**AC servo motor, 130 mm frame, 1.5 kW**

**Who and why**
- Builders of small machine tools and feed axes need a closed motor that bolts onto existing mounts and cables.
- We make drive components on our own lines. Our stamping dies free one piece a stroke, and we can fold film only hot, which is slow.
- 20,000 a year. Works cost: 110 dollars at most.

**Ratings**
- 1.5 kW, 7.5 N m continuous at 2,000 rpm, in a 40 °C room on an aluminium plate of 400 x 400 x 20 mm
- 21.5 N m peak; 3,000 rpm at most
- Drive: three-phase, 220 V, 25 A peak, with overload protection
- Smooth at low speed; rotor balanced to G2.5

**Must fit**
- Flange 130 mm square, four M8 screws on a 145 mm circle, pilot 110 h7 x 6 mm
- Shaft end 19 h6, 50 mm usable, DIN 6885 key 6 x 6 x 40, M6 thread in the end
- Cables with M22 x 1 couplings: four power contacts, seven feedback contacts. Their plugs are 30 mm across and 60 mm long.
- Feedback over RS-485 on 5 V, with a 3.6 V battery in the cable

**Position**
- Angle to 17 bits; angle and turn count must survive a power cut

**Loads**
- 670 N across the shaft at the middle of its usable length, 200 N along it
- 10,000 hours of bearing life under both at 2,000 rpm

**Limits**
- At most 160 mm behind the mounting face
- At most 120 mm above the shaft axis, plugs included
- At most 7.5 kg
- IP65, no fan
- No holding brake

# The design

**What the torque and the length ask for**

7.5 N m at 2,000 rpm is 1,570 W, so torque governs. A 74 mm stator bore and a 50 mm core make the shear in the air gap 7.5 / (π/2 x 0.074² x 0.05) = 17 kPa at rating and 50 kPa at peak. That suits neodymium magnets without a fan.

The length limit picks the winding. Coils spread over several slots need perhaps 30 mm of end turns a side. Coils wound on single teeth, with their cheeks, stand 11.2 mm beyond the core. The body measures 145 mm this way. Spread coils would bring it to about 183 mm, over the 160 mm allowed. So there are twelve tooth coils around ten poles.

Twelve slots and ten poles cog 60 times a turn, once every 6°. Two magnet rows turned 3° apart, half a period, cancel the main part of that.

**Turns for 220 V**

Each tooth carries 42 turns of 1.1 mm wire, four coils in series to a phase. 40 turns of 1.12 mm would take about the same room, 40 x 1.12² = 50.2 against 42 x 1.1² = 50.8, but would leave the peak torque 0.5 N m short when fully hot. I estimate 68.3 V between lines per 1,000 rpm when cold, so 205 V at 3,000 rpm, under the drive's 220 V. Rated torque should take about 7.8 A, or 8.2 A/mm² in the wire.

**Lining the slots at this price**

Film liners are thin and pass heat well, but hot folding would cost an estimated 42 dollars a motor, over a third of the budget. Moulded PPS-GF40 halves come to about 1.50. Two push onto each tooth from opposite ends, and each sleeve's end laps the other half's saddle, so each flank of the tooth is lined without a joint. The price is a 0.8 mm wall between copper and iron.

A 2.9 mm lane stays open for the 2.4 mm winding needle. A moulded wedge then parts the coils in that lane and shuts the slot mouth.

**Sheets from one-piece dies**

Both cores are 100 sheets of 0.5 mm M400-50A, interlocked by half-sheared pegs. The rotor sheet would fit inside the stator's bore slug, but our dies free one piece a stroke, so it gets its own strip.

**Gripping steel inside aluminium that grows**

The housing could be cast in one piece with a shield. I choose an extruded 6063-T6 profile, because it conducts heat better than casting alloy and bears the lasting tension of a shrink fit without pores. It is sawn, turned and tapped.

The core is 122.18 ±0.055 mm and the bore 122 +0/−0.04, so the fit lies between 0.125 and 0.275 mm. Aluminium outgrows steel here by 0.0014 mm a kelvin. At 105 °C the slackest pair keeps 0.125 − 0.119 = 0.006 mm if core and housing are equally hot. The core runs hotter, which helps; I estimate about 60 N m of grip against 21.5. The tightest pair loads the wall to about 145 MPa when cold, where the profile yields at 170 or more.

**Rotor**

Two half packs press onto a ground seat with 0.015 to 0.096 mm, an estimated 190 N m or more. Twenty magnets sit between nibs on the core, under an aramid band potted in epoxy. That leaves (74 − 72.5) / 2 = 0.75 mm of air. Ten 5 mm holes through the core take balancing putty, so no balance rings add length.

**Shaft and bearings**

The side load acts 43.5 mm ahead of the front bearing's middle, and the bearings stand 74.5 mm apart. The front one carries 670 x 118 / 74.5 = 1,060 N, the rear one 390 N. A sealed 6205 goes in front and a 6204 behind. With 200 N of thrust and 150 N of spring preload, the 6205's catalogue rating of 14 kN gives about 12,500 hours at 2,000 rpm.

The C45 shaft sees 670 x 25 / 673 = 25 MPa of bending at its 19 mm shoulder. Tripled for the sharp corner that is 75 MPa, against about 250 in rotating bending.

The front bearing locates the shaft. At 105 °C its aluminium bore outgrows the ring by about 0.043 mm, more than the 0.024 mm press fit, so a screwed steel plate clamps the ring. The rear ring floats on a wave spring, and an O-ring in the bore keeps it from creeping. This saves steel liners.

**Castings at both ends**

Front shield, rear shield and encoder cover are die-cast A380, which pays at 20,000 a year and gives ribs and cored bosses for nothing. Only seats, bores and joints are machined. The front shield is painted all over and then turned, so its bright faces need no masks. Four M5 screws hold each shield to the housing. At peak torque each front screw's share is 21.5 / 0.069 / 4 = 78 N, which the clamped joint takes by friction: at 0.15 that needs 78 / 0.15 = 520 N of clamp, and an M5 gives some 5,000.

**Position through a power cut**

An optical disc would need clean assembly and cost more. A magnet on the shaft's tail and a round board 2.5 mm behind it do the job. The battery pair feeds the turn counter. Carrier and board share three screws spaced 110, 110 and 140°, so they go back only one way and keep their stored zero.

**Connectors under 120 mm**

An upright 60 mm plug on a frame 65 mm high already reaches 125 mm. Bought angled receptacles put the plug's axis 92 mm up, so a 30 mm plug ends at 107 mm. The power connector stands on the rear shield, the feedback connector on a tower on the cover. Four power leads pass through a silicone bush; seven signal wires run up the tower from a plug on the board.

**Keeping water out**

O-rings seal both shields and the cover, a gasket lies under each connector, and a lip seal runs on the shaft. All are FKM, since the frame may reach 105 °C.

**Order of assembly and service**

1. Line, wind, wedge and varnish the core, then drop it into the housing at 150 °C.
2. Press the rotor packs on the shaft, add magnets and band, balance, and press on the rear bearing.
3. Clamp the front bearing in its shield, press in the rotor, and fit the circlip through the seal's opening.
4. Lower the stator over the rotor, draw the leads through the rear shield and close it.
5. Fit shaft seal and key, then encoder, cover and connectors.

The shaft seal comes out from the front. A loop in the signal wires lets the cover come off far enough to unplug the board.

**Check against the brief**

- Continuous 7.5 N m: to be tested. I estimate 186 W of loss, a frame at 91 °C and a winding at 128 °C on the stated plate.
- Peak 21.5 N m: to be tested when fully hot, with little to spare. With magnets at 117 °C, 40 turns a coil would give an estimated 21.0 at 25 A. 42 turns pull at 25 A as 40 would at 25 x 42 / 40 = 26.25 A. From rating to peak each ampere in 40 turns adds (21.0 − 7.5) / (25 − 8.2) = 0.8 N m on average. Saturation leaves perhaps 0.6 at the top, so I estimate 21.0 + 1.25 x 0.6 = 21.7 N m. Below 0.4 an ampere the peak would be missed, so a hot peak test must measure it. The slots have room for 42 turns only if the wire lies close, as a winding trial must show.
- 3,000 rpm: to be tested, without load and under torque. With 42 turns only 15 V of the 220 are left, and the motor's voltage is an estimate.
- Smooth running, 17 bits and the stored turn count: to be tested.
- RS-485 on 5 V, with the battery in the cable: wired to contacts 1 to 6. The board is still bare in the model; its sensor, turn counter and line driver must be chosen before release.
- Balance: to be tested on each rotor. Putty can correct an estimated 47 g mm an end, where G2.5 allows 7.
- Mounting face, shaft end and cable couplings: met, to the stated sizes.
- Shaft loads: met. Bearing life: met by calculation for fatigue, 12,500 hours; the life of the grease, with the frame at about 91 °C, is to be tested.
- Length: met, 145 mm. Height: met, 107 mm with plugs.
- Mass: met by estimate, 6.6 kg.
- IP65: to be tested. No fan and no brake: met.
- Cost: not costed; parts and line time have yet to be added up against the 110 dollars. Moulded slot linings, the magnetic encoder, unlined bearing bores and unmasked paint serve it.

Two open points, then the trade-offs I accept:

- The hot stator fit is thin at its slackest and needs a hot torque test. If the core slips, the limits of core and bore must be narrowed.
- Only 0.8 mm of wall remains under the housing's rear O-ring groove. The tightest fit can stretch it to 70,000 x 0.275 / 122 = 158 MPa, without the notch's share. That share must be calculated, and the groove moved off the core if the wall would yield.
- All seven feedback contacts are used, so the winding has no thermistor and relies on the drive's overload protection.
- The connectors' mouths are 42 and 67 mm behind the mounting face. On a plate that stands above the frame, as the 400 mm one does, both elbows must be swivelled sideways, away from each other, to leave room for 60 mm plugs and their cables.
- With both elbows facing forwards, the connectors stand 31 mm apart sideways, which leaves only 1 mm between two 30 mm plugs.

design.py (build123d, millimetres) builds the pieces and their assembly, and ends with product, the parts list, where each made piece names the folder of its shop programs. Its other words: bodies: what moves as one, the first standing still; joins: how the copies of a body hold; joints: a tree, each at 0 in the pose drawn; flexible: thin and springy; cables: drawn only; order: each copy with the way it comes from, and how far; show: about six seconds of the product at work; stands: false if it is held, hung or bolted down; mounted: what a wall, door or bench holds; in_place: wound, tied or threaded where it sits; carries: the load of its use; yearly: how many are made in a year; spec: the ratings, loads, sizes and flows of such a product; drives: what moves each axis; tools: tool points with their payload; tolerances: datums, sizes and fits that matter, by piece. Part 1 of 2:

FILE: design.py
"""AC servo motor, 130 mm frame, 1.5 kW at 2,000 rpm: 12 slots, 10 poles, magnetic absolute encoder.

Round pieces are built about Z, which points rearwards along the shaft; Y is up.
Sizes that end in _Z count from the mounting face, those that end in _AT from the piece's own origin.
"""

from math import cos, hypot, radians, sin, sqrt, tan

from build123d import *


STOCK = 0.5  # left on cast faces that are machined
DRAFT = 1
CORE_DRAFT = 2
FINE_DRAFT = 0.5  # on thin moulded walls
SHUT_OFF_DRAFT = 4  # where a die's halves shut on each other
ROOT_R = 0.8
LEAD_IN = 0.5
CLEARANCE_HOLE = {2: 2.4, 3: 3.4, 4: 4.5, 5: 5.5}
PITCH = {2: 0.4, 3: 0.5, 4: 0.7, 5: 0.8, 6: 1.0}

# Mounting face: 130 frame, pilot 110 h7, four M8 on a 145 circle
FRAME = 130
FRAME_R = FRAME / 2
CORNER_R = 20
FLANGE_T = 11.5
BOLT_CIRCLE = 145
BOLT_HOLE, BOLT_CHAMFER = 9, 0.4
PILOT_D, PILOT_LIMITS = 109.98, [-0.015, 0.02]
PILOT_H = 6
PILOT_CHAMFER = 0.7

# Lengths of the body
FRONT_L = 16.5
HOUSING_L = 50
REAR_L = 29.5
SEAT_AT = 30.5  # the cover's seat on the rear shield
COVER_L = 48
REAR_Z = FRONT_L + HOUSING_L
COVER_Z = REAR_Z + SEAT_AT

# Ribbed outline: two blocks on each side, with four grooves each
BLOCK_IN, BLOCK_OUT = 20, 42
BLOCK_MID = (BLOCK_IN + BLOCK_OUT) / 2
BLOCK_R = 0.9
BLOCK_ROOT_R = 1.5
GROOVES, GROOVE_PITCH, GROOVE_W, GROOVE_DEPTH = 4, 5, 3, 2.5
VOID = [(24.5, 60.4), (39, 60.4), (39, 52.5)]  # in the blocks that carry no screw
VOID_R = 1.4

# Shield screws M5
TIE_CIRCLE, TIE_ANGLE = 138, 59
TIE_SCREW_L = 20
SPRING_WASHER = {4: (7.6, 0.9), 5: (9.2, 1.2)}  # DIN 127, outside and thickness
TIE_THREAD_L = 12
NOTCH_W, NOTCH_DEPTH = 11, 6

# Joints between housing and shields
SPIGOT_D = 126
SPIGOT_PLAY = 0.04
FRONT_SWELL, REAR_SWELL = 0.06, 0.16  # the stator's shrink fit widens the spigots by this, so they are turned that much smaller
FRONT_SPIGOT_L, REAR_SPIGOT_L = 5, 6
LEDGE_AT = 7.2  # where the rear shield's recess ends
CORD = 1.5
GLAND_W = 2
SPIGOT_GLAND_D = 123.6  # squeezes the cords by 22 to 25 % once the spigots have widened
FRONT_GLAND_AT, REAR_GLAND_AT = -2.2, HOUSING_L + 3.3
FRONT_ROOM_R, ROOM_R = 62.2, 60.5
SHOULDER_D = 119

# Front shield
RECESS_D, HUB_D = 98, 55
RECESS_FLOOR_Z = 1
RIBS, RIB_W, RIB_Z = 8, 6, -3.5
POCKET_RADII = 29.5, 48
POCKET_DRAFT = 5
FRONT_FLOOR_Z = 4
FRONT_HUB_R, RETAINER_BOSS_R = 30, 3.6
EAR_POCKET_AT, EAR_POCKET = (58.5, 44.5), (8, 4.5)  # cores the ears out from behind
INNER_RIB_W, FRONT_RIB_Z = 2.5, 8
SEAL = 25, 45, 7  # DIN 3760 shaft seal
SEAL_Z, SEAL_FIT = -5.8, 0.2
WEB_D, WEB_T = 38, 1  # behind the seal

# Bearings
FRONT_BEARING = 25, 52, 15  # 6205, sealed, clearance C3
REAR_BEARING = 20, 47, 14  # 6204, sealed
FRONT_RING_D, REAR_RING_D, BALL_D = 33.6, 28.6, 7.9
FRONT_BEARING_Z, REAR_BEARING_Z = 3, 78
RETAINER_Z = FRONT_BEARING_Z + FRONT_BEARING[2]
HUB_END_Z = RETAINER_Z - 0.15  # even a ring that is 0.12 under its width stands proud; the retainer takes that up elastically
JOURNAL_FIT = 0.01  # k5
FIXED_FIT = 0.024  # N7
FLOAT_FIT = 0.015  # H7
CREEP_GLAND_D, CREEP_GLAND_AT = 49.5, 21.5  # an O-ring keeps the floating ring from creeping round in its bore
ABUTMENT_D = 46
RETAINER_T, RETAINER_D, RETAINER_CIRCLE, RETAINER_EAR_R = 3, 62, 60, 5.6
RETAINER_SCREW_L, RETAINER_THREAD_L, RETAINER_HEAD_D = 10, 8, 6.72  # ISO 10642
CIRCLIP_T, CIRCLIP_GROOVE_D, CIRCLIP_GROOVE_W = 1.2, 23.9, 1.3  # DIN 471, 25
# The wave spring is split and clings to its bore. It gives 87 N a mm, so 150 N from 3.7 free to its gap.
WAVE_OD, WAVE_ID, WAVE_T, WAVES, WAVE_SPLIT = 47.05, 39.8, 0.5, 4, 6
WAVE_GAP, WAVE_PRESS = 2, 0.2

# Stator
SHEET, SHEETS = 0.5, 100
STACK_L = SHEET * SHEETS
STACK_END_Z = REAR_Z + REAR_SPIGOT_L
STACK_Z = STACK_END_Z - STACK_L
STATOR_D, STATOR_BORE = 122, 74
SHRINK_FIT = 0.18  # 0.055 is left with the housing at 110 C; cold, its wall bears 95 MPa
STATOR_LIMITS, HOUSING_LIMITS = [-0.055, 0.055], [-0.04, 0]  # the pack's outside, and its M7 bore
INTERLOCK_D, INTERLOCK_H, INTERLOCK_FIT = 2.5, 0.25, 0.02  # half-sheared pegs, which the die presses into the next sheet's pits
SLOTS = 12
HALF_SLOT = 180 / SLOTS
TOOTH_W, SHOE_U, YOKE_U = 10, 39, 54  # U runs outwards along a tooth
TOOTH_MID_U = (SHOE_U + YOKE_U) / 2
SLOT_MOUTH, SLOT_R = 3, 0.6
SLEEVE_T, SLEEVE_PLAY, SLEEVE_ROOT_R, SLEEVE_LEAD_IN = 0.8, 0.05, 0.5, 0.3
CUFF, CUFF_PLAY = 2.2, 0.4  # the sleeve's cuff stands beyond the stack's far end; its play takes up the stack's tolerance
SLEEVE_L = STACK_L + CUFF
SADDLE_H, SADDLE_R = 4, 1.2
SADDLE_GROOVES, SADDLE_GROOVE_PITCH, SADDLE_GROOVE_W, SADDLE_GROOVE_H = 3, 4.5, 3.2, 2.5
CHEEK_T = 1.05
INNER_CHEEK, OUTER_CHEEK = (17.8, 8.3, 4), (27.8, 11.2, 9)  # width, height, corner radius
WEDGE_T, WEDGE_LAP, WEDGE_PLAY, WEDGE_BLADE_T, WEDGE_NOSE_R, WEDGE_ROOT_R = 0.8, 2.4, 0.03, 1.3, 1.5, 0.6
WEDGE_L = STACK_L + 2 * CUFF
WEDGE_TOP_U = SHOE_U + CHEEK_T + WEDGE_T
COIL_IN_U, COIL_OUT_U = WEDGE_TOP_U + WEDGE_PLAY, YOKE_U - CHEEK_T
COIL_CORE_W = TOOTH_W + 2 * (SLEEVE_PLAY + SLEEVE_T)  # the turns lie on the sleeves
COIL_BUILD = 3.6, 6.8  # at the shoe and at the yoke: room for 44 turns laid close, and a lane of 2.9 for the 2.4 mm needle
SPLICE = 10, 5, 3
SPLICE_U = 45

# Rotor
POLES, SKEW = 10, 3
CORE_D, ROTOR_D, SEAT_D = 65, 72, 36
SEAT_FIT = 0.05  # on a plain, ground seat
CORE_LIMITS, SEAT_LIMITS = [-0.035, 0.035], [0, 0.011]  # the packs' bore, and their seat
NIB_W, NIB_H = 1.8, 0.8
MAGNET_W, MAGNET_EDGE, BOND = 18, 1.4, 0.04
WRAP_T = 0.25
# Balancing putty goes into the core's holes from both ends: 15 mm of it gives 14 g mm a hole and 47 g mm an end, and G2.5 allows 7 an end
BALANCE_CIRCLE, BALANCE_HOLE = 49, 5
CORE_INTERLOCK_CIRCLE = 57

# Shaft: end 19 h6, key DIN 6885 6 x 6, centre hole DIN 332 with M6
SHAFT_D, SHAFT_L, SHOULDER_Z = 19, 58, -8
KEY_W, KEY_L, KEY_SET_BACK, KEYWAY_DEPTH = 6, 40, 1.5, 3.5
KEY_FIT, KEY_FLANK_LIMIT = 0.02, 0.015  # P9
END_THREAD_L, END_MOUTH = 18, 6.8
TAIL_MOUTH = 3  # centre for grinding
FRONT_STEP_D, COLLAR_D, COLLAR_L, REAR_STEP_D = 31, 40, 2, 26
TAIL_D, TAIL_Z, TAIL_END_Z, TAIL_FLAT, TAIL_FLAT_L = 8, 102, 110, 0.5, 6.5

# Rear shield
BAND_L = 10
LONG_BLOCK_IN, BLOCK_END_R = 18, 2.5
DRUM_RADII = 63.5, 62.5
REAR_FLOOR_AT, REAR_RIB_AT = 26, 23.5
VOID_WEB_AT = 16, 20  # the long blocks are cored from both ends
REAR_HUB_R, REAR_HUB_AT = 28.5, 11
BOSS_D, BOSS_AT = 88, 33.5  # centres the cover and carries the encoder
SEAT_R = 51
PILOT_BORE = 26  # centres the encoder
PAD_W, SHELF_T = 29, 2.5
PAD_THREAD_L, PAD_BOSS_W, LEG_THREAD_L = 6.5, 6, 9  # blind over the sealed room, through in the overhang
EAR_THREAD_L, EAR_BOSS_D, EAR_BOSS_AT = 6.1, 8.5, 20.8  # blind, since they lie outside the cover's O-ring
LEAD_HOLE, LEAD_HOLE_AT, LEAD_HOLE_L = 9, 17.2, 6
BUSH_BORE, BUSH_L, BUSH_RIM = 7, 5.5, 0.8
EARTH_R, EARTH_ANGLE, EARTH_AT, EARTH_SCREW_L = 36, 135, 23, 8
LUG_T = 0.8

# Encoder cover
COVER_RADII = 46.8, 45.6
COVER_WALL = 2.8
COVER_PLAY, COVER_BORE_L = 0.1, 4
COVER_GLAND_D, COVER_GLAND = 92, 1.15  # squeezes the cord by 23 %
COVER_FLANGE_T = 3.5
EAR_CIRCLE, EAR_R, EAR_T, COVER_SCREW_L = 114, 4.5, 5, 10
FINS, FIN_PITCH, FIN_R, FIN_T = 5, 6, 49.5, 1.6
TOWER_H, TOWER_BORE, TOWER_PLATE_T, TOWER_WEB, TOWER_RELIEF_L = 64, 20, 6.5, 17, 37

# Connectors: angled, M22 x 1 coupling, 28 mm flange
POWER_Z = 87.5
SIGNAL_X, SIGNAL_Z = 31, 112.5
BASE_W, BASE_T, BASE_HOLES, BASE_H, BASE_SCREW_L = 28, 2.5, 22.6, 10, 8
GASKET_OD, GASKET_ID, GASKET_T, GASKET_SEAT = 26, 20, 1, 0.8
NECK_D, NECK_BORE, POST_D = 20, 17, 23
BARREL_H, BARREL_D, BARREL_BORE, BELLY_H = 27, 24.6, 19.4, 13.3
ROOF_H, ROOF_W, EAVE_H, EAVE_W = 12.8, 8.6, 6.5, 22  # the hood's flat top, and where its two slanted facets end
BACK_BEVEL = 38  # of the two back corners, from the back face
MOUTH_AT, RING_AT, BARREL_AT, BACK_AT, HOOD_SCREW_AT = 45.5, 32, 28.5, -12.5, -9.7
SHOULDER_ANGLE = 30  # of the cone from the nose to the barrel
NOSE_D, NOSE_PITCH, NOSE_THREADS, NOSE_THREAD_DEPTH = 22, 1, 9, 0.15
MOUTH_BORE, MOUTH_L, MOUTH_R = 20.2, 3.5, 0.7
RING_W, RING_GROOVE_D, RING_D = 2, 20.8, 22.6
CODING_KEYS, CODING_KEY_H = ((90, 2.6), (180, 1.2), (330, 1.2)), 0.8  # angle and width of each
SEAM_H, SEAM_KNEE_AT, SEAM_END_AT = BARREL_H + 4, 6.5, 20  # between elbow and hood
HOOD_SCREW_L, HOOD_HEAD_D, HOOD_HEAD_H = 12, 3.8, 2
SIDE_RIB_W, SIDE_RIB_R = 4.5, 12.1
INSERT_SET_BACK, INSERT_L, INSERT_FIT, INSERT_SHOULDER = 0.2, 21, 0.06, 0.5
CUP_L, INSERT_LIP = 10, 1  # the pins stand in a cup that takes the cable's plug
POWER_CONTACT, POWER_CIRCLE = 2.5, 9.4
SIGNAL_CONTACT, SIGNAL_CIRCLE = 1.5, 11.2
CONTACT_L, PIN_SET_BACK = 25, 1.5
EARTH_AHEAD = 1  # the earth pin makes first and breaks last

# Encoder
MAGNET_HUB_D, MAGNET_HUB_L, MAGNET_HUB_PLAY, SET_SCREW_AT = 16, 13, 0.02, 4.5
SENSOR_MAGNET = 10, 2.5
CARRIER_Z = REAR_Z + BOSS_AT
CARRIER_D, CARRIER_H, CARRIER_WALL, CARRIER_SPIGOT_L, CARRIER_PLAY = 46, 17.5, 2, 2.5, 0.1
CARRIER_RIM_H = 14
POST_CIRCLE, CARRIER_POST_D, ENCODER_SCREW_L = 36, 7, 25
POST_SPREAD = 110  # not 120, so that carrier and board go on one way only and keep their stored zero
BOARD_D, BOARD_T, BOARD_HOLE = 45, 1.6, 3.2
BOARD_Z = CARRIER_Z + CARRIER_H
SIGNALS = "+5V", "GND", "SD+", "SD-", "BAT", "GND", "SCREEN"  # on the socket's pins and the signal contacts 1 to 7
WAYS, WAY_PITCH, SOCKET_Y = len(SIGNALS), 2.5, -15  # Molex Nano-Fit
SOCKET, SOCKET_LATCH = (18.4, 3.5, 9), (5.2, 2.9)
PLUG_H, PLUG_FIT = 15.4, 0.04

LABEL_W, LABEL_L, LABEL_T = 31, 49, 0.1


def polar(r, angle):
    return r * cos(radians(angle)), r * sin(radians(angle))


def circle_of(d, count, start=0):
    """The centres of holes that are evenly spaced on a circle."""
    return [polar(d / 2, start + k * 360 / count) for k in range(count)]


def lean(depth, angle=DRAFT):
    return depth * tan(radians(angle))


BOLT_HOLES = circle_of(BOLT_CIRCLE, 4, 45)
TIE_HOLES = circle_of(TIE_CIRCLE, 4, TIE_ANGLE)
RETAINER_HOLES = circle_of(RETAINER_CIRCLE, 3, 90)
EAR_HOLES = circle_of(EAR_CIRCLE, 4)
POST_HOLES = [polar(POST_CIRCLE / 2, 90 + side * POST_SPREAD) for side in (0, 1, -1)]
EARTH_HOLE = polar(EARTH_R, EARTH_ANGLE)
BASE_CORNERS = [(sx * BASE_HOLES / 2, sy * BASE_HOLES / 2) for sx, sy in ((1, 1), (-1, 1), (-1, -1), (1, -1))]
POWER_WAYS = circle_of(POWER_CIRCLE, 4, 180)  # contacts 1 to 4: U, V, W, earth
POWER_AHEAD = 0, 0, 0, EARTH_AHEAD
SIGNAL_WAYS = [(0, 0), *circle_of(SIGNAL_CIRCLE, 6, 30)]
TEETH = [HALF_SLOT * (2 * k + 1) for k in range(SLOTS)]
STATOR_INTERLOCKS = circle_of(2 * TOOTH_MID_U, SLOTS, HALF_SLOT)
BALANCE_HOLES = circle_of(BALANCE_CIRCLE, POLES)
CORE_INTERLOCKS = circle_of(CORE_INTERLOCK_CIRCLE, POLES // 2, 180 / POLES)
POWER_AT = POWER_Z - REAR_Z
SIGNAL_AT = SIGNAL_Z - COVER_Z


def half_section(points, round_at=(), radius=1):
    """A section through the Z axis, from (r, z) points, to be revolved."""
    with BuildSketch(Plane.XZ) as section:
        Polygon(*points, align=None)
        if round_at:
            fillet([section.vertices().sort_by_distance((*points[k], 0))[0] for k in round_at], radius)
    return section.sketch


def bored(profile):
    """All that a bore with this profile takes away."""
    return half_section([(0, profile[0][1]), *profile, (0, profile[-1][1])])


def faced(profile, beyond):
    """All that lies beyond a turned profile, up to that height."""
    return half_section([*profile, (profile[-1][0], beyond), (profile[0][0], beyond)])


def between(edges, inner, outer):
    """The edges whose middles lie between two radii."""
    return [edge for edge in edges if inner < hypot(edge.center().X, edge.center().Y) < outer]


def level_edges(builder, z):
    return builder.edges().filter_by(Plane.XY).filter_by_position(Axis.Z, z - 0.01, z + 0.01)


def ribbed_outline(z, middle_filled=False):
    """The body's outline: a round, and two blocks on each side."""
    with BuildSketch(Plane.XY.offset(z)) as outline:
        Circle(FRAME_R)
        if middle_filled:
            Rectangle(FRAME - 2, FRAME - 2, mode=Mode.INTERSECT)
        with PolarLocations(0, 2, angular_range=180):
            if middle_filled:
                Rectangle(FRAME, 2 * BLOCK_OUT)
            else:
                with Locations((0, BLOCK_MID), (0, -BLOCK_MID)):
                    Rectangle(FRAME, BLOCK_OUT - BLOCK_IN)
        corners = [v for v in outline.vertices() if min(abs(v.X), abs(v.Y)) > 1 and abs(abs(v.X) - abs(v.Y)) > 1]
        fillet([v for v in corners if hypot(v.X, v.Y) < FRAME_R + 0.1], BLOCK_ROOT_R)
        fillet([v for v in outline.vertices() if max(abs(v.X), abs(v.Y)) > FRAME_R - 0.01 and min(abs(v.X), abs(v.Y)) > 1], BLOCK_R)
    return outline.sketch


def voids(z):
    """The hollows in the four blocks that carry no screw."""
    with BuildSketch() as one:
        Polygon(*[(-x, y) for x, y in VOID], align=None)
        fillet(one.vertices(), VOID_R)
    with BuildSketch(Plane.XY.offset(z)) as four:
        with PolarLocations(0, 4):
            add(one.sketch)
    return four.sketch


def tie_cores(z):
    """The cored leads of the shield screws' holes."""
    with BuildSketch(Plane.XY.offset(z)) as leads:
        with Locations(*TIE_HOLES):
            Circle(CLEARANCE_HOLE[5] / 2 - 0.3)
    return leads.sketch


def grooves(z, sides, width=GROOVE_W, depth=GROOVE_DEPTH):
    """The grooves of the blocks on the given sides (1, -1) of each face's middle."""
    with BuildSketch(Plane.XY.offset(z)) as slots:
        with PolarLocations(FRAME_R, 4):
            with Locations(*[(0, side * BLOCK_MID) for side in sides]):
                with GridLocations(0, GROOVE_PITCH, 1, GROOVES):
                    SlotOverall(2 * depth, width)
    return slots.sketch


# ---------------------------------------------------------------- front shield

RECESS_Z = FRONT_L - FRONT_SPIGOT_L - 0.3
SEAL_FLOOR_Z = SEAL_Z + SEAL[2]
FRONT_FACE = [(FRAME * 0.7, 0), (PILOT_D / 2, 0), (PILOT_D / 2, PILOT_CHAMFER - PILOT_H), (PILOT_D / 2 - PILOT_CHAMFER, -PILOT_H), (WEB_D / 2, -PILOT_H)]
SEAL_BORE = [(SEAL[1] / 2 + 0.3, -PILOT_H), (SEAL[1] / 2, 0.8 - PILOT_H), (SEAL[1] / 2, SEAL_FLOOR_Z), (WEB_D / 2, SEAL_FLOOR_Z)]
FRONT_BORE_R = (FRONT_BEARING[1] - FIXED_FIT) / 2
FRONT_BORE = [(FRONT_BORE_R + LEAD_IN, HUB_END_Z), (FRONT_BORE_R, HUB_END_Z - LEAD_IN), (FRONT_BORE_R, FRONT_BEARING_Z),
              (ABUTMENT_D / 2, FRONT_BEARING_Z), (ABUTMENT_D / 2, SEAL_FLOOR_Z + WEB_T), (WEB_D / 2, SEAL_FLOOR_Z + WEB_T), (WEB_D / 2, SEAL_FLOOR_Z - 1)]
FRONT_RECESS = [(SPIGOT_D / 2 + 0.4, FRONT_L), (SPIGOT_D / 2, FRONT_L - 0.9), (SPIGOT_D / 2, RECESS_Z), (FRONT_ROOM_R - 1, RECESS_Z)]


def ear_pockets(z):
    along, across = EAR_POCKET_AT
    with BuildSketch(Plane.XY.offset(z)) as pockets:
        with PolarLocations(along, 4):
            with Locations((0, across), (0, -across)):
                SlotOverall(*EAR_POCKET)
    return pockets.sketch


def front_casting():
    """The front shield as it leaves the die, which parts behind the flange's ears."""
    front, back, hub_end = -PILOT_H - STOCK, FRONT_L + STOCK, HUB_END_Z + STOCK
    with BuildPart() as casting:
        with BuildSketch(Plane.XY.offset(FLANGE_T)):
            RectangleRounded(FRAME, FRAME, CORNER_R)
        extrude(amount=-FLANGE_T - STOCK, taper=DRAFT)
        extrude(ribbed_outline(FLANGE_T, middle_filled=True), amount=back - FLANGE_T, taper=DRAFT)
        with BuildSketch(Plane.XY.offset(-STOCK)):
            Circle(PILOT_D / 2 + STOCK + 0.1)
        extrude(amount=-PILOT_H, taper=CORE_DRAFT)

        # recess between pilot and hub, with a pocket between each two ribs
        recess = [(HUB_D / 2, front), (RECESS_D / 2, front), (RECESS_D / 2 - 0.2, RIB_Z), (HUB_D / 2 + 0.2, RIB_Z)]
        revolve(half_section(recess, (2, 3), 0.6), Axis.Z, mode=Mode.SUBTRACT)
        with BuildSketch(Plane.XY.offset(RIB_Z)) as pockets:
            Circle(POCKET_RADII[1])
            Circle(POCKET_RADII[0], mode=Mode.SUBTRACT)
            with PolarLocations(RECESS_D / 2, RIBS):
                Rectangle(RECESS_D / 2, RIB_W, mode=Mode.SUBTRACT)
            fillet(pockets.vertices(), 3)
        extrude(amount=RECESS_FLOOR_Z - RIB_Z, taper=POCKET_DRAFT, mode=Mode.SUBTRACT)
        fillet(level_edges(casting, RECESS_FLOOR_Z), 1.5)

        # notches for the screw heads
        with BuildSketch(Plane.XY.offset(NOTCH_DEPTH)):
            with PolarLocations(0, 4):
                with Locations((TIE_HOLES[0][0], TIE_HOLES[0][1] + NOTCH_W / 2)):
                    SlotCenterToCenter(NOTCH_W, NOTCH_W, rotation=90)
        extrude(amount=-NOTCH_DEPTH - 1, taper=-CORE_DRAFT, mode=Mode.SUBTRACT)

        # room for the coil ends, bearing hub, ribs and bosses
        room = [(0, FRONT_FLOOR_Z), (FRONT_ROOM_R, FRONT_FLOOR_Z), (SPIGOT_D / 2 - 0.3, back), (0, back)]
        revolve(half_section(room, (1,), 1), Axis.Z, mode=Mode.SUBTRACT)
        with BuildSketch(Plane.XY.offset(FRONT_FLOOR_Z)) as hub:
            Circle(FRONT_HUB_R)
            with Locations(*RETAINER_HOLES):
                Circle(RETAINER_BOSS_R)
            fillet([v for v in hub.vertices() if abs(hypot(v.X, v.Y) - FRONT_HUB_R) < 0.01 and abs(v.Y) > 0.01], 2)
        extrude(amount=hub_end - FRONT_FLOOR_Z, taper=CORE_DRAFT)
        with BuildSketch(Plane.XY.offset(FRONT_FLOOR_Z)):
            with PolarLocations((FRONT_HUB_R + FRONT_ROOM_R) / 2, 6):
                Rectangle(FRONT_ROOM_R - FRONT_HUB_R + 3, INNER_RIB_W + 0.5)
        extrude(amount=FRONT_RIB_Z - FRONT_FLOOR_Z, taper=3)
        fillet(between(level_edges(casting, FRONT_FLOOR_Z), 0, FRONT_ROOM_R - 1.5), ROOT_R)
        extrude(voids(back), amount=FRONT_FLOOR_Z - back, taper=CORE_DRAFT, mode=Mode.SUBTRACT)
        extrude(ear_pockets(FLANGE_T), amount=FRONT_FLOOR_Z - FLANGE_T, taper=CORE_DRAFT, mode=Mode.SUBTRACT)

        # cored bores and bolt holes
        seal_r, web_r, bearing_r = SEAL[1] / 2 - STOCK, WEB_D / 2 - STOCK, FRONT_BEARING[1] / 2 - STOCK
        core = [(seal_r + 0.1, front), (seal_r - 0.2, SEAL_FLOOR_Z - STOCK), (web_r, SEAL_FLOOR_Z - STOCK), (web_r + 0.1, FRONT_BEARING_Z + STOCK),
                (bearing_r - 0.3, FRONT_BEARING_Z + STOCK), (bearing_r + 0.2, hub_end)]
        revolve(bored(core), Axis.Z, mode=Mode.SUBTRACT)
        with BuildSketch(Plane.XY.offset(-STOCK)):
            with Locations(*BOLT_HOLES):
                Circle(BOLT_HOLE / 2 - 0.3)
        extrude(amount=FLANGE_T + STOCK, taper=CORE_DRAFT, mode=Mode.SUBTRACT)
        extrude(tie_cores(back), amount=NOTCH_DEPTH - back, taper=CORE_DRAFT, mode=Mode.SUBTRACT)
    return casting.part


def make_front_shield():
    with BuildPart() as shield:
        add(front_casting())
        revolve(faced(FRONT_FACE, -FLANGE_T), Axis.Z, mode=Mode.SUBTRACT)
        revolve(faced([(FRAME, FRONT_L), *FRONT_RECESS], FRAME), Axis.Z, mode=Mode.SUBTRACT)
        revolve(faced([(FRONT_ROOM_R, HUB_END_Z), (0, HUB_END_Z)], FRAME), Axis.Z, mode=Mode.SUBTRACT)
        revolve(bored(SEAL_BORE[:-1]), Axis.Z, mode=Mode.SUBTRACT)
        revolve(bored(FRONT_BORE), Axis.Z, mode=Mode.SUBTRACT)
        with Locations(Plane.XY.offset(FLANGE_T), Plane.YX):
            with Locations(*BOLT_HOLES):
                CounterSinkHole(BOLT_HOLE / 2, BOLT_HOLE / 2 + BOLT_CHAMFER, FLANGE_T, 90)
        with Locations(Plane.XY.offset(HUB_END_Z)):
            with Locations(*TIE_HOLES):
                Hole(CLEARANCE_HOLE[5] / 2, FRAME)
            with Locations(*RETAINER_HOLES):
                Hole(3 / 2, RETAINER_THREAD_L)
    return shield.part


# ---------------------------------------------------------------- housing

FRONT_SPIGOT_R, REAR_SPIGOT_R = ((SPIGOT_D - SPIGOT_PLAY - swell) / 2 for swell in (FRONT_SWELL, REAR_SWELL))
HOUSING_END_AT = HOUSING_L + REAR_SPIGOT_L
SHOULDER_AT = STACK_Z - FRONT_L
HOLLOW_R = SHOULDER_D / 2 - 0.5
HOUSING_FRONT = [(FRAME * 0.62, 0), (FRONT_SPIGOT_R, 0), (FRONT_SPIGOT_R, 0.3 - FRONT_SPIGOT_L), (FRONT_SPIGOT_R - 0.3, -FRONT_SPIGOT_L), (HOLLOW_R, -FRONT_SPIGOT_L)]
HOUSING_REAR = [(FRAME * 0.62, HOUSING_L), (REAR_SPIGOT_R, HOUSING_L), (REAR_SPIGOT_R, HOUSING_END_AT - 0.3), (REAR_SPIGOT_R - 0.3, HOUSING_END_AT),
                (HOLLOW_R, HOUSING_END_AT)]
HOUSING_BORE = [(STATOR_D / 2 + 0.3, HOUSING_END_AT), (STATOR_D / 2, HOUSING_END_AT - 0.3), (STATOR_D / 2, SHOULDER_AT), (HOLLOW_R, SHOULDER_AT)]


def housing_section(z=0):
    """The extruded profile; it is bored out up to the stator's shoulder."""
    with BuildSketch(Plane.XY.offset(z)) as section:
        add(ribbed_outline(0))
        add(grooves(0, (1, -1)), mode=Mode.SUBTRACT)
        add(voids(0), mode=Mode.SUBTRACT)
        Circle(SHOULDER_D / 2, mode=Mode.SUBTRACT)
    return section.sketch


def make_housing():
    with BuildPart() as housing:
        extrude(housing_section(-FRONT_SPIGOT_L), amount=FRONT_SPIGOT_L + HOUSING_END_AT)
        revolve(faced(HOUSING_FRONT, -FRAME), Axis.Z, mode=Mode.SUBTRACT)
        revolve(faced(HOUSING_REAR, FRAME), Axis.Z, mode=Mode.SUBTRACT)
        revolve(bored(HOUSING_BORE[:-1]), Axis.Z, mode=Mode.SUBTRACT)
        with BuildSketch(Plane.XY.offset(FRONT_GLAND_AT), Plane.XY.offset(REAR_GLAND_AT)):
            Circle(FRAME_R)
            Circle(SPIGOT_GLAND_D / 2, mode=Mode.SUBTRACT)
        extrude(amount=GLAND_W / 2, both=True, mode=Mode.SUBTRACT)
        with Locations(Plane.XY, Plane.XY.offset(HOUSING_L)):
            with Locations(*TIE_HOLES):
                Hole(5 / 2, TIE_THREAD_L)
    return housing.part


# ---------------------------------------------------------------- rear shield

WAVE_SEAT_AT = REAR_BEARING_Z + REAR_BEARING[2] + WAVE_GAP - REAR_Z
PAD_END_AT = POWER_AT + PAD_W / 2
PAD_BOSS_Y = FRAME_R - PAD_THREAD_L - PAD_BOSS_W / 2
REAR_BORE_R = (REAR_BEARING[1] + FLOAT_FIT) / 2
REAR_RECESS = [(SPIGOT_D / 2 + 0.4, 0), (SPIGOT_D / 2, 0.9), (SPIGOT_D / 2, LEDGE_AT), (PAD_BOSS_Y, LEDGE_AT)]
REAR_BORE = [(REAR_BORE_R + 1, REAR_HUB_AT - LEAD_IN), (REAR_BORE_R, REAR_HUB_AT + LEAD_IN), (REAR_BORE_R, WAVE_SEAT_AT),
             (PILOT_BORE / 2, WAVE_SEAT_AT), (PILOT_BORE / 2, BOSS_AT + 1)]
BOSS_R = (BOSS_D - COVER_PLAY) / 2


def rear_casting():
    """The rear shield as it leaves the die, which parts at the joint face."""
    with BuildPart() as casting:
        extrude(ribbed_outline(-STOCK), amount=BAND_L + STOCK, taper=DRAFT)
        drum = [(0, BAND_L), (DRUM_RADII[0], BAND_L), (DRUM_RADII[1], REAR_L), (0, REAR_L)]
        revolve(half_section(drum, (2,), 1), Axis.Z)

        # the four blocks without a screw run on to the rear face, and are grooved again
        with BuildSketch(Plane.XY.offset(-STOCK)):
            with PolarLocations(FRAME_R, 4):
                with Locations((0, BLOCK_OUT)):
                    RectangleRounded(BLOCK_OUT - LONG_BLOCK_IN, BLOCK_OUT - LONG_BLOCK_IN, BLOCK_R, align=(Align.MAX, Align.MAX))
        extrude(amount=REAR_L + STOCK, taper=DRAFT)
        for side in range(4):
            with BuildSketch(Plane.XZ.rotated((0, 0, 90 * side))):
                with Locations((FRAME_R - lean(REAR_L + STOCK) + 0.05, REAR_L + 0.05)):
                    Rectangle(2 * BLOCK_END_R, 2 * BLOCK_END_R)
                    with Locations((-BLOCK_END_R, -BLOCK_END_R)):
                        Circle(BLOCK_END_R, mode=Mode.SUBTRACT)
            extrude(amount=BLOCK_OUT + 1, both=True, mode=Mode.SUBTRACT)
        extrude(grooves(BAND_L, (1,), GROOVE_W - 0.6), amount=REAR_L - BAND_L, taper=-DRAFT, mode=Mode.SUBTRACT)

        # pad for the power connector; it overhangs the rear face and bridges the cover's top ear
        with BuildSketch(Plane.XY.offset(-STOCK)):
            with Locations((0, FRAME_R + 1 - 5)):
                Rectangle(PAD_W + 1, 10)
        extrude(amount=PAD_END_AT + STOCK, taper=DRAFT)
        with BuildSketch(Plane.XY.offset(REAR_L)):
            with Locations((0, FRAME_R - SHELF_T - 6)):
                RectangleRounded(2 * EAR_R + 5, 12, 3)
        extrude(amount=PAD_END_AT - REAR_L, taper=-DRAFT, mode=Mode.SUBTRACT)

        # seat and spigot for the cover
        with BuildSketch(Plane.XY.offset(REAR_L)):
            Circle(SEAT_R)
            with PolarLocations(EAR_CIRCLE / 2 - EAR_R, 4):
                SlotCenterToCenter(2 * EAR_R, 2 * EAR_R)
        extrude(amount=SEAT_AT + STOCK - REAR_L, taper=CORE_DRAFT)
        with BuildSketch(Plane.XY.offset(SEAT_AT)):
            Circle(BOSS_R + STOCK + 0.1)
        extrude(amount=BOSS_AT + STOCK - SEAT_AT, taper=CORE_DRAFT)

        # room for the coil ends and leads, bearing hub, ribs and bosses
        cast_r, ledge, step_r = SPIGOT_D / 2 - STOCK, LEDGE_AT - STOCK, BOSS_R - 4
        room = [(0, -STOCK), (cast_r + 0.1, -STOCK), (cast_r - 0.2, ledge), (ROOM_R, ledge), (ROOM_R - 0.8, REAR_FLOOR_AT),
                (step_r, REAR_FLOOR_AT), (step_r - 2, REAR_L), (0, REAR_L)]
        revolve(half_section(room, (4, 5, 6), 1.5), Axis.Z, mode=Mode.SUBTRACT)
        hub = [(0, REAR_HUB_AT), (REAR_HUB_R - 0.7, REAR_HUB_AT), (REAR_HUB_R, REAR_L), (0, REAR_L)]
        revolve(half_section(hub, (1,), 1), Axis.Z)
        with BuildSketch(Plane.XY.offset(REAR_L - 0.5)):
            with PolarLocations((REAR_HUB_R + ROOM_R) / 2, 8):
                Rectangle(ROOM_R - REAR_HUB_R + 3, INNER_RIB_W + 0.5)
        extrude(amount=REAR_RIB_AT - REAR_L + 0.5, taper=3)
        with BuildSketch(Plane.XY.offset(REAR_FLOOR_AT + 1)):
            with PolarLocations(EAR_CIRCLE / 2 + 0.3, 4):
                SlotCenterToCenter(0.6, EAR_BOSS_D)
        extrude(amount=EAR_BOSS_AT - REAR_FLOOR_AT - 1, taper=3)
        with BuildSketch(Plane.XY.offset(ledge)):
            with Locations((BASE_HOLES / 2, PAD_BOSS_Y), (-BASE_HOLES / 2, PAD_BOSS_Y)):
                RectangleRounded(PAD_BOSS_W, PAD_BOSS_W + 1, 2, align=(Align.CENTER, Align.MIN))
        extrude(amount=REAR_FLOOR_AT + 1 - ledge, taper=-1.5)
        with BuildSketch(Plane.XY.offset(REAR_L)):
            with PolarLocations(EARTH_R, 1, EARTH_ANGLE):
                Circle(EAR_R)
        extrude(amount=EARTH_AT - REAR_L, taper=3)
        with BuildSketch(Plane.XY.offset(REAR_L - 0.5)):
            with PolarLocations((REAR_HUB_R + step_r) / 2, 8):
                Rectangle(step_r - REAR_HUB_R + 3, INNER_RIB_W + 0.5)
        extrude(amount=1)
        fillet(between(level_edges(casting, REAR_L), 0, REAR_HUB_R + 1), ROOT_R)
        extrude(voids(-STOCK), amount=VOID_WEB_AT[0] + STOCK, taper=CORE_DRAFT, mode=Mode.SUBTRACT)
        extrude(voids(REAR_L), amount=VOID_WEB_AT[1] - REAR_L, taper=CORE_DRAFT, mode=Mode.SUBTRACT)
        extrude(tie_cores(-STOCK), amount=BAND_L + STOCK, taper=CORE_DRAFT, mode=Mode.SUBTRACT)
        core = [(REAR_BORE_R - 0.3, REAR_HUB_AT), (REAR_BORE_R - 0.8, WAVE_SEAT_AT - STOCK),
                (PILOT_BORE / 2 - 0.4, WAVE_SEAT_AT - STOCK), (PILOT_BORE / 2 - 0.7, BOSS_AT + STOCK)]
        revolve(bored(core), Axis.Z, mode=Mode.SUBTRACT)
    return casting.part


def top_face(z, x=0, height=FRAME_R):
    """The level face that a connector stands on, about the connector's middle."""
    return Plane((x, height, z), x_dir=(1, 0, 0), z_dir=(0, 1, 0))


def make_rear_shield():
    with BuildPart() as shield:
        add(rear_casting())
        revolve(faced([(FRAME, 0), *REAR_RECESS], -FRAME), Axis.Z, mode=Mode.SUBTRACT)
        revolve(bored(REAR_BORE), Axis.Z, mode=Mode.SUBTRACT)
        with Locations((0, 0, CREEP_GLAND_AT)):
            Cylinder(CREEP_GLAND_D / 2, GLAND_W, mode=Mode.SUBTRACT)
        seat = [(SEAT_R + 2, SEAT_AT), (BOSS_R, SEAT_AT), (BOSS_R, BOSS_AT - LEAD_IN), (BOSS_R - LEAD_IN, BOSS_AT), (0, BOSS_AT)]
        revolve(faced(seat, FRAME), Axis.Z, mode=Mode.SUBTRACT)
        with BuildSketch(Plane.XY.offset(SEAT_AT)):
            with PolarLocations((EAR_CIRCLE / 2 + SEAT_R) / 2, 4):
                SlotCenterToCenter(EAR_CIRCLE / 2 - SEAT_R, 2 * EAR_R + 0.5)
        extrude(amount=1, mode=Mode.SUBTRACT)
        with BuildSketch(top_face(POWER_AT)):
            Rectangle(2 * PAD_W, 2 * PAD_END_AT)
        extrude(amount=2, mode=Mode.SUBTRACT)
        with Locations(Plane.XY.offset(BOSS_AT)):
            with Locations(*TIE_HOLES):
                Hole(CLEARANCE_HOLE[5] / 2, FRAME)
            with Locations(*EAR_HOLES):
                Hole(4 / 2, BOSS_AT - SEAT_AT + EAR_THREAD_L)
            with Locations(EARTH_HOLE):
                Hole(4 / 2, BOSS_AT - EARTH_AT)
            with Locations(*POST_HOLES):
                Hole(3 / 2, BOSS_AT - WAVE_SEAT_AT)
        with Locations(top_face(POWER_AT)):
            with Locations(*BASE_CORNERS[:2]):
                Hole(3 / 2, PAD_THREAD_L)
            with Locations(*BASE_CORNERS[2:]):
                Hole(3 / 2, LEG_THREAD_L)
        with Locations(top_face(LEAD_HOLE_AT)):
            Hole(LEAD_HOLE / 2, LEAD_HOLE_L)
    return shield.part


# ---------------------------------------------------------------- encoder cover

COVER_BORE = [(COVER_GLAND_D / 2, 0), (COVER_GLAND_D / 2, COVER_GLAND), (BOSS_D / 2 + 0.3, COVER_GLAND), (BOSS_D / 2, COVER_GLAND + 0.3),
              (BOSS_D / 2, COVER_BORE_L), (BOSS_D / 2 - 1.5, COVER_BORE_L + 1.5)]
TOWER_BORE_L = 53
TOWER_THREAD_L = TOWER_PLATE_T + 0.6  # right through the plate, whose underside is drafted
TOWER_TOP = top_face(SIGNAL_AT, SIGNAL_X, TOWER_H)


def cover_room():
    """The inside of the cup, which the die's core forms."""
    floor = COVER_L - COVER_WALL
    with BuildPart() as room:
        revolve(half_section([(0, -STOCK), (BOSS_D / 2 - 0.4, -STOCK), (COVER_RADII[1] - COVER_WALL - 0.5, floor), (0, floor)], (2,), 1.5), Axis.Z)
    return room.part


def tower_bore():
    """The wires' way down the tower, which a slide forms."""
    with BuildPart() as bore:
        with BuildSketch(TOWER_TOP.offset(1)):
            Circle(TOWER_BORE / 2)
        extrude(amount=-TOWER_BORE_L, taper=1.3)
    return bore.part


def tower_corners():
    """The tower's four corners under its top plate, which the die's halves core out."""
    depth = SIGNAL_AT + STOCK - TOWER_WEB / 2
    with BuildPart() as corners:
        for z, amount in ((-STOCK, depth), (2 * SIGNAL_AT + STOCK, -depth)):
            with BuildSketch(Plane.XY.offset(z)):
                with Locations((SIGNAL_X, TOWER_H - TOWER_PLATE_T)):
                    Rectangle(PAD_W + 4, TOWER_RELIEF_L, align=(Align.CENTER, Align.MAX))
                    Rectangle(TOWER_WEB, TOWER_H, align=(Align.CENTER, Align.MAX), mode=Mode.SUBTRACT)
                Circle(COVER_RADII[0] + 1, mode=Mode.SUBTRACT)
            extrude(amount=amount, taper=SHUT_OFF_DRAFT)
    return corners.part


def cover_casting():
    """The cover as it leaves the die, which parts at its mouth."""
    with BuildPart() as casting:
        # tower for the feedback connector
        with BuildSketch(Plane.XY.offset(-STOCK)):
            with Locations((SIGNAL_X, (TOWER_H + 1) / 2)):
                RectangleRounded(PAD_W + 1, TOWER_H + 1, 1)
        extrude(amount=2 * SIGNAL_AT, taper=DRAFT)

        cup = [(0, -STOCK), (COVER_RADII[0], -STOCK), (COVER_RADII[1], COVER_L), (0, COVER_L)]
        revolve(half_section(cup, (2,), 1.5), Axis.Z)
        with BuildSketch(Plane.XY.offset(-STOCK)):
            Circle(SEAT_R)
        extrude(amount=COVER_FLANGE_T + STOCK, taper=CORE_DRAFT)
        add(tower_corners(), mode=Mode.SUBTRACT)
        with BuildSketch(Plane.XY.offset(-STOCK)):
            with PolarLocations(EAR_CIRCLE / 2 - 6, 4):
                SlotCenterToCenter(12, 2 * EAR_R)
        extrude(amount=EAR_T + STOCK, taper=CORE_DRAFT)

        # fins on three diagonals; the tower takes the fourth
        fin_lean = lean(COVER_L, 0.6)
        with BuildSketch():
            for diagonal in (135, 225, 315):
                with PolarLocations(FIN_R + fin_lean - 4, FINS, diagonal - FIN_PITCH * (FINS - 1) / 2, FINS * FIN_PITCH):
                    RectangleRounded(8, FIN_T + 2 * fin_lean, 0.9)
        extrude(amount=COVER_L, taper=0.6)
        upright = [edge for edge in casting.edges(Select.NEW) if edge.bounding_box().size.Z > COVER_L / 2]
        fillet(between(upright, 0, COVER_RADII[0]), 0.6)
        add(cover_room(), mode=Mode.SUBTRACT)
        add(tower_bore(), mode=Mode.SUBTRACT)
    return casting.part


def make_encoder_cover():
    with BuildPart() as cover:
        add(cover_casting())
        revolve(faced([(FRAME, 0), (0, 0)], -FRAME), Axis.Z, mode=Mode.SUBTRACT)
        revolve(bored(COVER_BORE), Axis.Z, mode=Mode.SUBTRACT)
        with BuildSketch(TOWER_TOP):
            Rectangle(2 * PAD_W, 2 * PAD_W)
        extrude(amount=2, mode=Mode.SUBTRACT)
        with Locations(*EAR_HOLES):
            Hole(CLEARANCE_HOLE[4] / 2, EAR_T)
        with Locations(TOWER_TOP):
            with Locations(*BASE_CORNERS):
                Hole(3 / 2, TOWER_THREAD_L)
    return cover.part


# ---------------------------------------------------------------- rotor

SEAT_Z, SEAT_END_Z = STACK_Z, STACK_END_Z + 1
FRONT_JOURNAL_R, REAR_JOURNAL_R = (FRONT_BEARING[0] + JOURNAL_FIT) / 2, (REAR_BEARING[0] + JOURNAL_FIT) / 2
CORE_SEAT_R = (SEAT_D + SEAT_FIT) / 2
TAIL_R = (TAIL_D - MAGNET_HUB_PLAY) / 2
JOURNAL_END_Z = REAR_BEARING_Z + REAR_BEARING[2] + 1
NECK_R = 8
KEYWAY_L, KEYWAY_W = KEY_L + KEY_SET_BACK, KEY_W - KEY_FIT
MAGNET_PLACES = [Location((0, 0, row * STACK_L / 2), row * SKEW + k * 360 / POLES) for row in (0, 1) for k in range(POLES)]
SHAFT_FRONT = [(SHAFT_D / 2 - 0.8, -SHAFT_L), (SHAFT_D / 2, 0.8 - SHAFT_L), (SHAFT_D / 2, SHOULDER_Z), (FRONT_JOURNAL_R - 0.5, SHOULDER_Z),
               (FRONT_JOURNAL_R, SHOULDER_Z + 1), (FRONT_JOURNAL_R, RETAINER_Z), (FRONT_STEP_D / 2, RETAINER_Z),
               (FRONT_STEP_D / 2, SEAT_Z - COLLAR_L), (COLLAR_D / 2, SEAT_Z - COLLAR_L)]
SHAFT_REAR = [(TAIL_R - LEAD_IN, TAIL_END_Z), (TAIL_R, TAIL_END_Z - LEAD_IN), (TAIL_R, TAIL_Z), (NECK_R - LEAD_IN, TAIL_Z), (NECK_R, TAIL_Z - LEAD_IN),
              (NECK_R, JOURNAL_END_Z), (REAR_JOURNAL_R - LEAD_IN, JOURNAL_END_Z), (REAR_JOURNAL_R, JOURNAL_END_Z - 1), (REAR_JOURNAL_R, REAR_BEARING_Z),
              (REAR_STEP_D / 2, REAR_BEARING_Z), (REAR_STEP_D / 2, SEAT_END_Z), (CORE_SEAT_R - LEAD_IN, SEAT_END_Z), (CORE_SEAT_R, SEAT_END_Z - 1),
              (CORE_SEAT_R, SEAT_Z), (COLLAR_D / 2, SEAT_Z)]


def make_shaft():
    with BuildPart() as shaft:
        revolve(half_section([(0, -SHAFT_L), *SHAFT_FRONT, *SHAFT_REAR[::-1], (0, TAIL_END_Z)]), Axis.Z)
        with BuildSketch(Plane.XY.offset(FRONT_BEARING_Z)):
            Circle(FRONT_JOURNAL_R + 1)
            Circle(CIRCLIP_GROOVE_D / 2, mode=Mode.SUBTRACT)
        extrude(amount=-CIRCLIP_GROOVE_W, mode=Mode.SUBTRACT)
        with Locations(Plane((0, 0, -SHAFT_L), z_dir=(0, 0, -1))):
            CounterSinkHole(6 / 2, END_MOUTH / 2, END_THREAD_L, 60)
        with Locations((0, 0, TAIL_END_Z)):
            Cone(0, TAIL_MOUTH / 2, lean(TAIL_MOUTH / 2, 60), align=(Align.CENTER, Align.CENTER, Align.MAX), mode=Mode.SUBTRACT)
        with BuildSketch(Plane.XZ.offset(SHAFT_D / 2 - KEYWAY_DEPTH)):
            with Locations((0, -SHAFT_L)):
                SlotOverall(2 * KEYWAY_L, KEYWAY_W, rotation=90)
        extrude(amount=KEY_W, mode=Mode.SUBTRACT)
        with BuildSketch(Plane.XZ.offset(TAIL_R - TAIL_FLAT)):
            with Locations((0, TAIL_END_Z)):
                Rectangle(TAIL_D, 2 * TAIL_FLAT_L)
        extrude(amount=1, mode=Mode.SUBTRACT)
    return shaft.part


def make_key():
    """DIN 6885, one end round; its origin is the middle of the square end's underside."""
    with BuildPart() as key:
        with BuildSketch(Plane.XZ):
            SlotOverall(2 * KEY_L, KEY_W, rotation=90)
            split(bisect_by=Plane.XZ, keep=Keep.BOTTOM)
        extrude(amount=KEY_W)
        chamfer(key.edges().filter_by(Plane.XZ), 0.3)
    return key.part


def rotor_outline():
    """A round with a nib between each two magnets."""
    with BuildSketch() as outline:
        Circle(CORE_D / 2)
        with PolarLocations(CORE_D / 2, POLES, 180 / POLES):
            RectangleRounded(2 * NIB_H, NIB_W, 0.3)
    return outline.sketch


def interlocked(outline, interlocks):
    """A punched sheet with pits in its underside and pegs on top."""
    with BuildPart() as sheet:
        extrude(outline, amount=SHEET)
        with BuildSketch(Plane.XY.offset(SHEET)):
            with Locations(*interlocks):
                Circle((INTERLOCK_D + INTERLOCK_FIT) / 2)
        extrude(amount=INTERLOCK_H)
        with Locations(*interlocks):
            Hole(INTERLOCK_D / 2, INTERLOCK_H)
    return sheet.part


def make_rotor_lamination():
    with BuildPart() as lamination:
        add(interlocked(rotor_outline(), CORE_INTERLOCKS))
        Hole(SEAT_D / 2)
        with Locations(*BALANCE_HOLES):
            Hole(BALANCE_HOLE / 2)
    return lamination.part


def make_magnet():
    """A loaf-shaped arc, thin at its edges for a sine-shaped field."""
    inner, half = CORE_D / 2 + BOND, MAGNET_W / 2
    foot = sqrt(inner ** 2 - half ** 2)
    with BuildPart() as magnet:
        with BuildSketch():
            with BuildLine():
                under = ThreePointArc((foot, -half), (inner, 0), (foot, half))
                crown = ThreePointArc((foot + MAGNET_EDGE, -half), (ROTOR_D / 2, 0), (foot + MAGNET_EDGE, half))
                Line(under @ 0, crown @ 0)
                Line(under @ 1, crown @ 1)
            make_face()
        extrude(amount=STACK_L / 2)
    return magnet.part


def ring(outside, bore, length):
    with BuildPart() as plain:
        with BuildSketch():
            Circle(outside / 2)
            Circle(bore / 2, mode=Mode.SUBTRACT)
        extrude(amount=length)
    return plain.part


def make_magnet_wrap():
    """An aramid band over the crowns, with the resin that bonds the magnets and fills the gaps between them."""
    magnet = make_magnet()
    with BuildPart() as wrap:
        add(ring(ROTOR_D + 2 * WRAP_T, CORE_D + 2 * NIB_H + 0.1, STACK_L))
        with Locations(*MAGNET_PLACES):
            add(magnet, mode=Mode.SUBTRACT)
    return wrap.part


# ---------------------------------------------------------------- stator

def slot_corners():
    """One half of a slot, for the tooth along +X: lip, shoe corner, yoke corner, middle of the slot's floor."""
    lip = lean(SHOE_U, HALF_SLOT) - SLOT_MOUTH / 2 / cos(radians(HALF_SLOT))
    return [(SHOE_U, lip), (SHOE_U, TOOTH_W / 2), (YOKE_U, TOOTH_W / 2), (YOKE_U, lean(YOKE_U, HALF_SLOT))]


def in_slot(u, v):
    """A point beside a tooth, as it lies in the slot along +X."""
    c, s = cos(radians(HALF_SLOT)), sin(radians(HALF_SLOT))
    return u * c + v * s, v * c - u * s


def whole_slot():
    """The corners of a slot that lies along +X, from lip to lip."""
    half = [in_slot(u, v) for u, v in slot_corners()]
    return [*half, *[(x, -y) for x, y in half[-2::-1]]]

def stator_slot():
    """A slot with its mouth, as the punch cuts it."""
    corners, inside = whole_slot(), STATOR_BORE / 2 - 2
    with BuildSketch() as slot:
        Polygon((inside, -SLOT_MOUTH / 2), *corners, (inside, SLOT_MOUTH / 2), align=None)
        fillet([slot.vertices().sort_by_distance((*p, 0))[0] for p in corners[1:-1]], SLOT_R)
    return slot.sketch


def make_stator_lamination():
    slot = stator_slot()
    with BuildSketch() as outline:
        Circle((STATOR_D + SHRINK_FIT) / 2)
        Circle(STATOR_BORE / 2, mode=Mode.SUBTRACT)
        with PolarLocations(0, SLOTS):
            add(slot, mode=Mode.SUBTRACT)
    return interlocked(outline.sketch, STATOR_INTERLOCKS)


WEDGE_RIDGE = WEDGE_TOP_U / cos(radians(HALF_SLOT))


def wedge_head():
    """A shallow roof in the slot along +X, which laps the insulators on both shoes and shuts the mouth."""
    under, edge = WEDGE_TOP_U - WEDGE_T, slot_corners()[0][1] - WEDGE_LAP
    half = [in_slot(under, edge), in_slot(WEDGE_TOP_U, edge)]
    with BuildSketch() as head:
        Polygon((under / cos(radians(HALF_SLOT)), 0), *half, (WEDGE_RIDGE, 0), *[(x, -y) for x, y in half[::-1]], align=None)
    return head.sketch


def make_slot_wedge():
    """Pushed into the needle's lane after winding; its blade parts the two coils."""
    root, tip = WEDGE_RIDGE - WEDGE_T / 2, COIL_OUT_U / cos(radians(HALF_SLOT)) - 0.3
    with BuildPart() as wedge:
        with BuildSketch(Plane.YZ.offset(root)):
            with Locations((0, WEDGE_L / 2)):
                Rectangle(WEDGE_BLADE_T, WEDGE_L - 2)
        extrude(amount=tip - root, taper=DRAFT)
        fillet(wedge.edges().filter_by(Axis.Y).group_by(Axis.X)[-1], WEDGE_NOSE_R)
        extrude(wedge_head(), amount=WEDGE_L, dir=(0, 0, 1))
        fillet(wedge.edges(Select.NEW), WEDGE_ROOT_R)
    return wedge.part


def arch(u, width, height, corner):
    """The outline of a saddle or cheek, with the sleeve below it; its top falls to both sides by the draft."""
    eave = height - lean(width / 2, FINE_DRAFT)
    with BuildSketch(Plane.YZ.offset(u)) as outline:
        Polygon((width / 2, -SLEEVE_L - 1), (width / 2, eave), (0, height), (-width / 2, eave), (-width / 2, -SLEEVE_L - 1), align=None)
        fillet(outline.vertices().group_by(Axis.Y)[1], corner)
    return outline.sketch


def make_tooth_insulator():
    """Half a bobbin for the tooth along +X: a saddle with two cheeks on the tooth's end, and a sleeve that lines flank, shoe and yoke
    on the +Y side. A second one goes in from the other end, and each sleeve's cuff laps the other's saddle."""
    flank, beyond, lap = TOOTH_W / 2 + SLEEVE_PLAY, OUTER_CHEEK[0], CUFF + CUFF_PLAY
    with BuildPart() as insulator:
        extrude(arch(SHOE_U + CHEEK_T / 2, COIL_CORE_W, SADDLE_H, SADDLE_R), amount=YOKE_U - SHOE_U - CHEEK_T)
        for u, (width, height, corner) in ((SHOE_U + CHEEK_T / 2, INNER_CHEEK), (YOKE_U - CHEEK_T / 2, OUTER_CHEEK)):
            tip = CHEEK_T / 2 - lean(width, FINE_DRAFT)
            with BuildPart():
                with BuildSketch():
                    with Locations((u, 0)):
                        Polygon((CHEEK_T / 2, 0), (tip, width), (-tip, width), (-CHEEK_T / 2, 0), (-tip, -width), (tip, -width), align=None)
                extrude(amount=2 * SLEEVE_L, both=True)
                extrude(arch(u, width, height, corner), amount=CHEEK_T, both=True, mode=Mode.INTERSECT)

        # room for the tooth, and for the other half's cuff
        with BuildSketch(Plane.YZ):
            Polygon((flank, -SLEEVE_L), (flank, 0), (-TOOTH_W / 2, lean(TOOTH_W, FINE_DRAFT)), (-TOOTH_W / 2, lap),
                    (-beyond, lap + lean(beyond, FINE_DRAFT)), (-beyond, -2 * SLEEVE_L), (beyond, -2 * SLEEVE_L),
                    (beyond, lean(beyond, FINE_DRAFT) - SLEEVE_L), align=None)
        extrude(amount=STATOR_D, mode=Mode.SUBTRACT)
        for y, radius in ((COIL_CORE_W / 2, SLEEVE_ROOT_R), (flank, SLEEVE_T)):
            fillet(insulator.edges().filter_by(Axis.Z).filter_by_position(Axis.Y, y - 0.01, y + 0.01), radius)
        chamfer(insulator.edges().filter_by(Axis.X).sort_by(Axis.Z)[0], SLEEVE_LEAD_IN)

        # this pad keeps the turns off the shoe, where the wedges slide in
        with BuildSketch(Plane.XZ):
            with Locations((COIL_IN_U, SADDLE_H - 0.5)):
                Rectangle(COIL_IN_U - SHOE_U - CHEEK_T / 2, COIL_BUILD[0] + 0.5, align=(Align.MAX, Align.MIN))
        extrude(amount=TOOTH_W / 2 - SADDLE_R, both=True, taper=FINE_DRAFT)

        # grooves core the saddle out; the middle one clears the last sheet's interlock
        with BuildSketch(Plane.XZ.offset(TOOTH_W / 2)):
            with Locations((TOOTH_MID_U, 0)):
                with GridLocations(SADDLE_GROOVE_PITCH, 0, SADDLE_GROOVES, 1):
                    RectangleRounded(SADDLE_GROOVE_W, 2 * SADDLE_GROOVE_H, ROOT_R)
        extrude(amount=SLEEVE_T / 2 - TOOTH_W, taper=FINE_DRAFT, mode=Mode.SUBTRACT)
    return insulator.part


COIL_CORE_L = STACK_L + 2 * SADDLE_H


def make_coil():
    """42 turns on the tooth along +X, drawn as one body about the middle of the stack"""
    with BuildPart() as coil:
        for u, build in zip((COIL_IN_U, COIL_OUT_U), COIL_BUILD):
            with BuildSketch(Plane.YZ.offset(u)):
                RectangleRounded(COIL_CORE_W + 2 * build, COIL_CORE_L + 2 * build, SADDLE_R + build)
        loft(ruled=True)
        with BuildSketch(Plane.YZ):
            RectangleRounded(COIL_CORE_W, COIL_CORE_L, SADDLE_R)
        extrude(amount=STATOR_D, mode=Mode.SUBTRACT)
        chamfer(coil.faces().sort_by(Axis.X)[-1].inner_wires()[0].edges(), SLEEVE_ROOT_R)
    return coil.part


def coil_end(u):
    """How far back the coils reach at that distance from the axis."""
    return STACK_END_Z + SADDLE_H + COIL_BUILD[0] + (COIL_BUILD[1] - COIL_BUILD[0]) * (u - COIL_IN_U) / (COIL_OUT_U - COIL_IN_U)


def make_star_splice():
    length, width, height = SPLICE
    with BuildPart() as splice:
        with BuildSketch(Plane.XZ):
            with Locations((0, height / 2)):
                RectangleRounded(width, height, 0.8)
        extrude(amount=length / 2, both=True)
    return splice.part


# ---------------------------------------------------------------- bearings and seals

def retainer_outline():
    with BuildSketch() as outline:
        Circle(RETAINER_D / 2)
        with Locations(*RETAINER_HOLES):
            Circle(RETAINER_EAR_R)
        fillet([v for v in outline.vertices() if abs(hypot(v.X, v.Y) - RETAINER_D / 2) < 0.01 and abs(v.Y) > 0.01], 2)
    return outline.sketch


def make_bearing_retainer():
    with BuildPart() as retainer:
        extrude(retainer_outline(), amount=RETAINER_T)
        Hole(ABUTMENT_D / 2)
        with Locations(*[(x, y, RETAINER_T) for x, y in RETAINER_HOLES]):
            CounterSinkHole(CLEARANCE_HOLE[3] / 2, RETAINER_HEAD_D / 2, counter_sink_angle=90)
    return retainer.part


def inner_ring(size, over):
    with BuildPart() as inner:
        add(ring(over, size[0], size[2]))
        chamfer(inner.edges().filter_by(GeomType.CIRCLE).sort_by(SortBy.RADIUS)[:2], 0.6)
        with Locations((0, 0, size[2] / 2)):
            Torus((size[0] + size[1]) / 4, BALL_D / 2, mode=Mode.SUBTRACT)
    return inner.part


def outer_ring(size, over):
    """With the seals and the row of balls as one body"""
    with BuildPart() as outer:
        add(ring(size[1], over + 0.6, size[2]))
        chamfer(outer.edges().filter_by(GeomType.CIRCLE).sort_by(SortBy.RADIUS)[-2:], 0.6)
        with Locations((0, 0, size[2] / 2)):
            Torus((size[0] + size[1]) / 4, BALL_D / 2 - 0.05)
    return outer.part


def make_front_inner_ring():
    return inner_ring(FRONT_BEARING, FRONT_RING_D)


def make_front_outer_ring():
    return outer_ring(FRONT_BEARING, FRONT_RING_D)


def make_rear_inner_ring():
    return inner_ring(REAR_BEARING, REAR_RING_D)


def make_rear_outer_ring():
    return outer_ring(REAR_BEARING, REAR_RING_D)


def make_circlip():
    with BuildPart() as circlip:
        with BuildSketch():
            with Locations((0, -0.5)):
                Circle(CIRCLIP_GROOVE_D / 2 + 2.5)
            with Locations((0, CIRCLIP_GROOVE_D / 2 + 1.5)):
                RectangleRounded(11, 5.6, 1.5)
            Circle(CIRCLIP_GROOVE_D / 2, mode=Mode.SUBTRACT)
            Rectangle(2, FRONT_RING_D, align=(Align.CENTER, Align.MIN), mode=Mode.SUBTRACT)
            with Locations((3.2, CIRCLIP_GROOVE_D / 2 + 2), (-3.2, CIRCLIP_GROOVE_D / 2 + 2)):
                Circle(1, mode=Mode.SUBTRACT)
        extrude(amount=CIRCLIP_T)
    return circlip.part
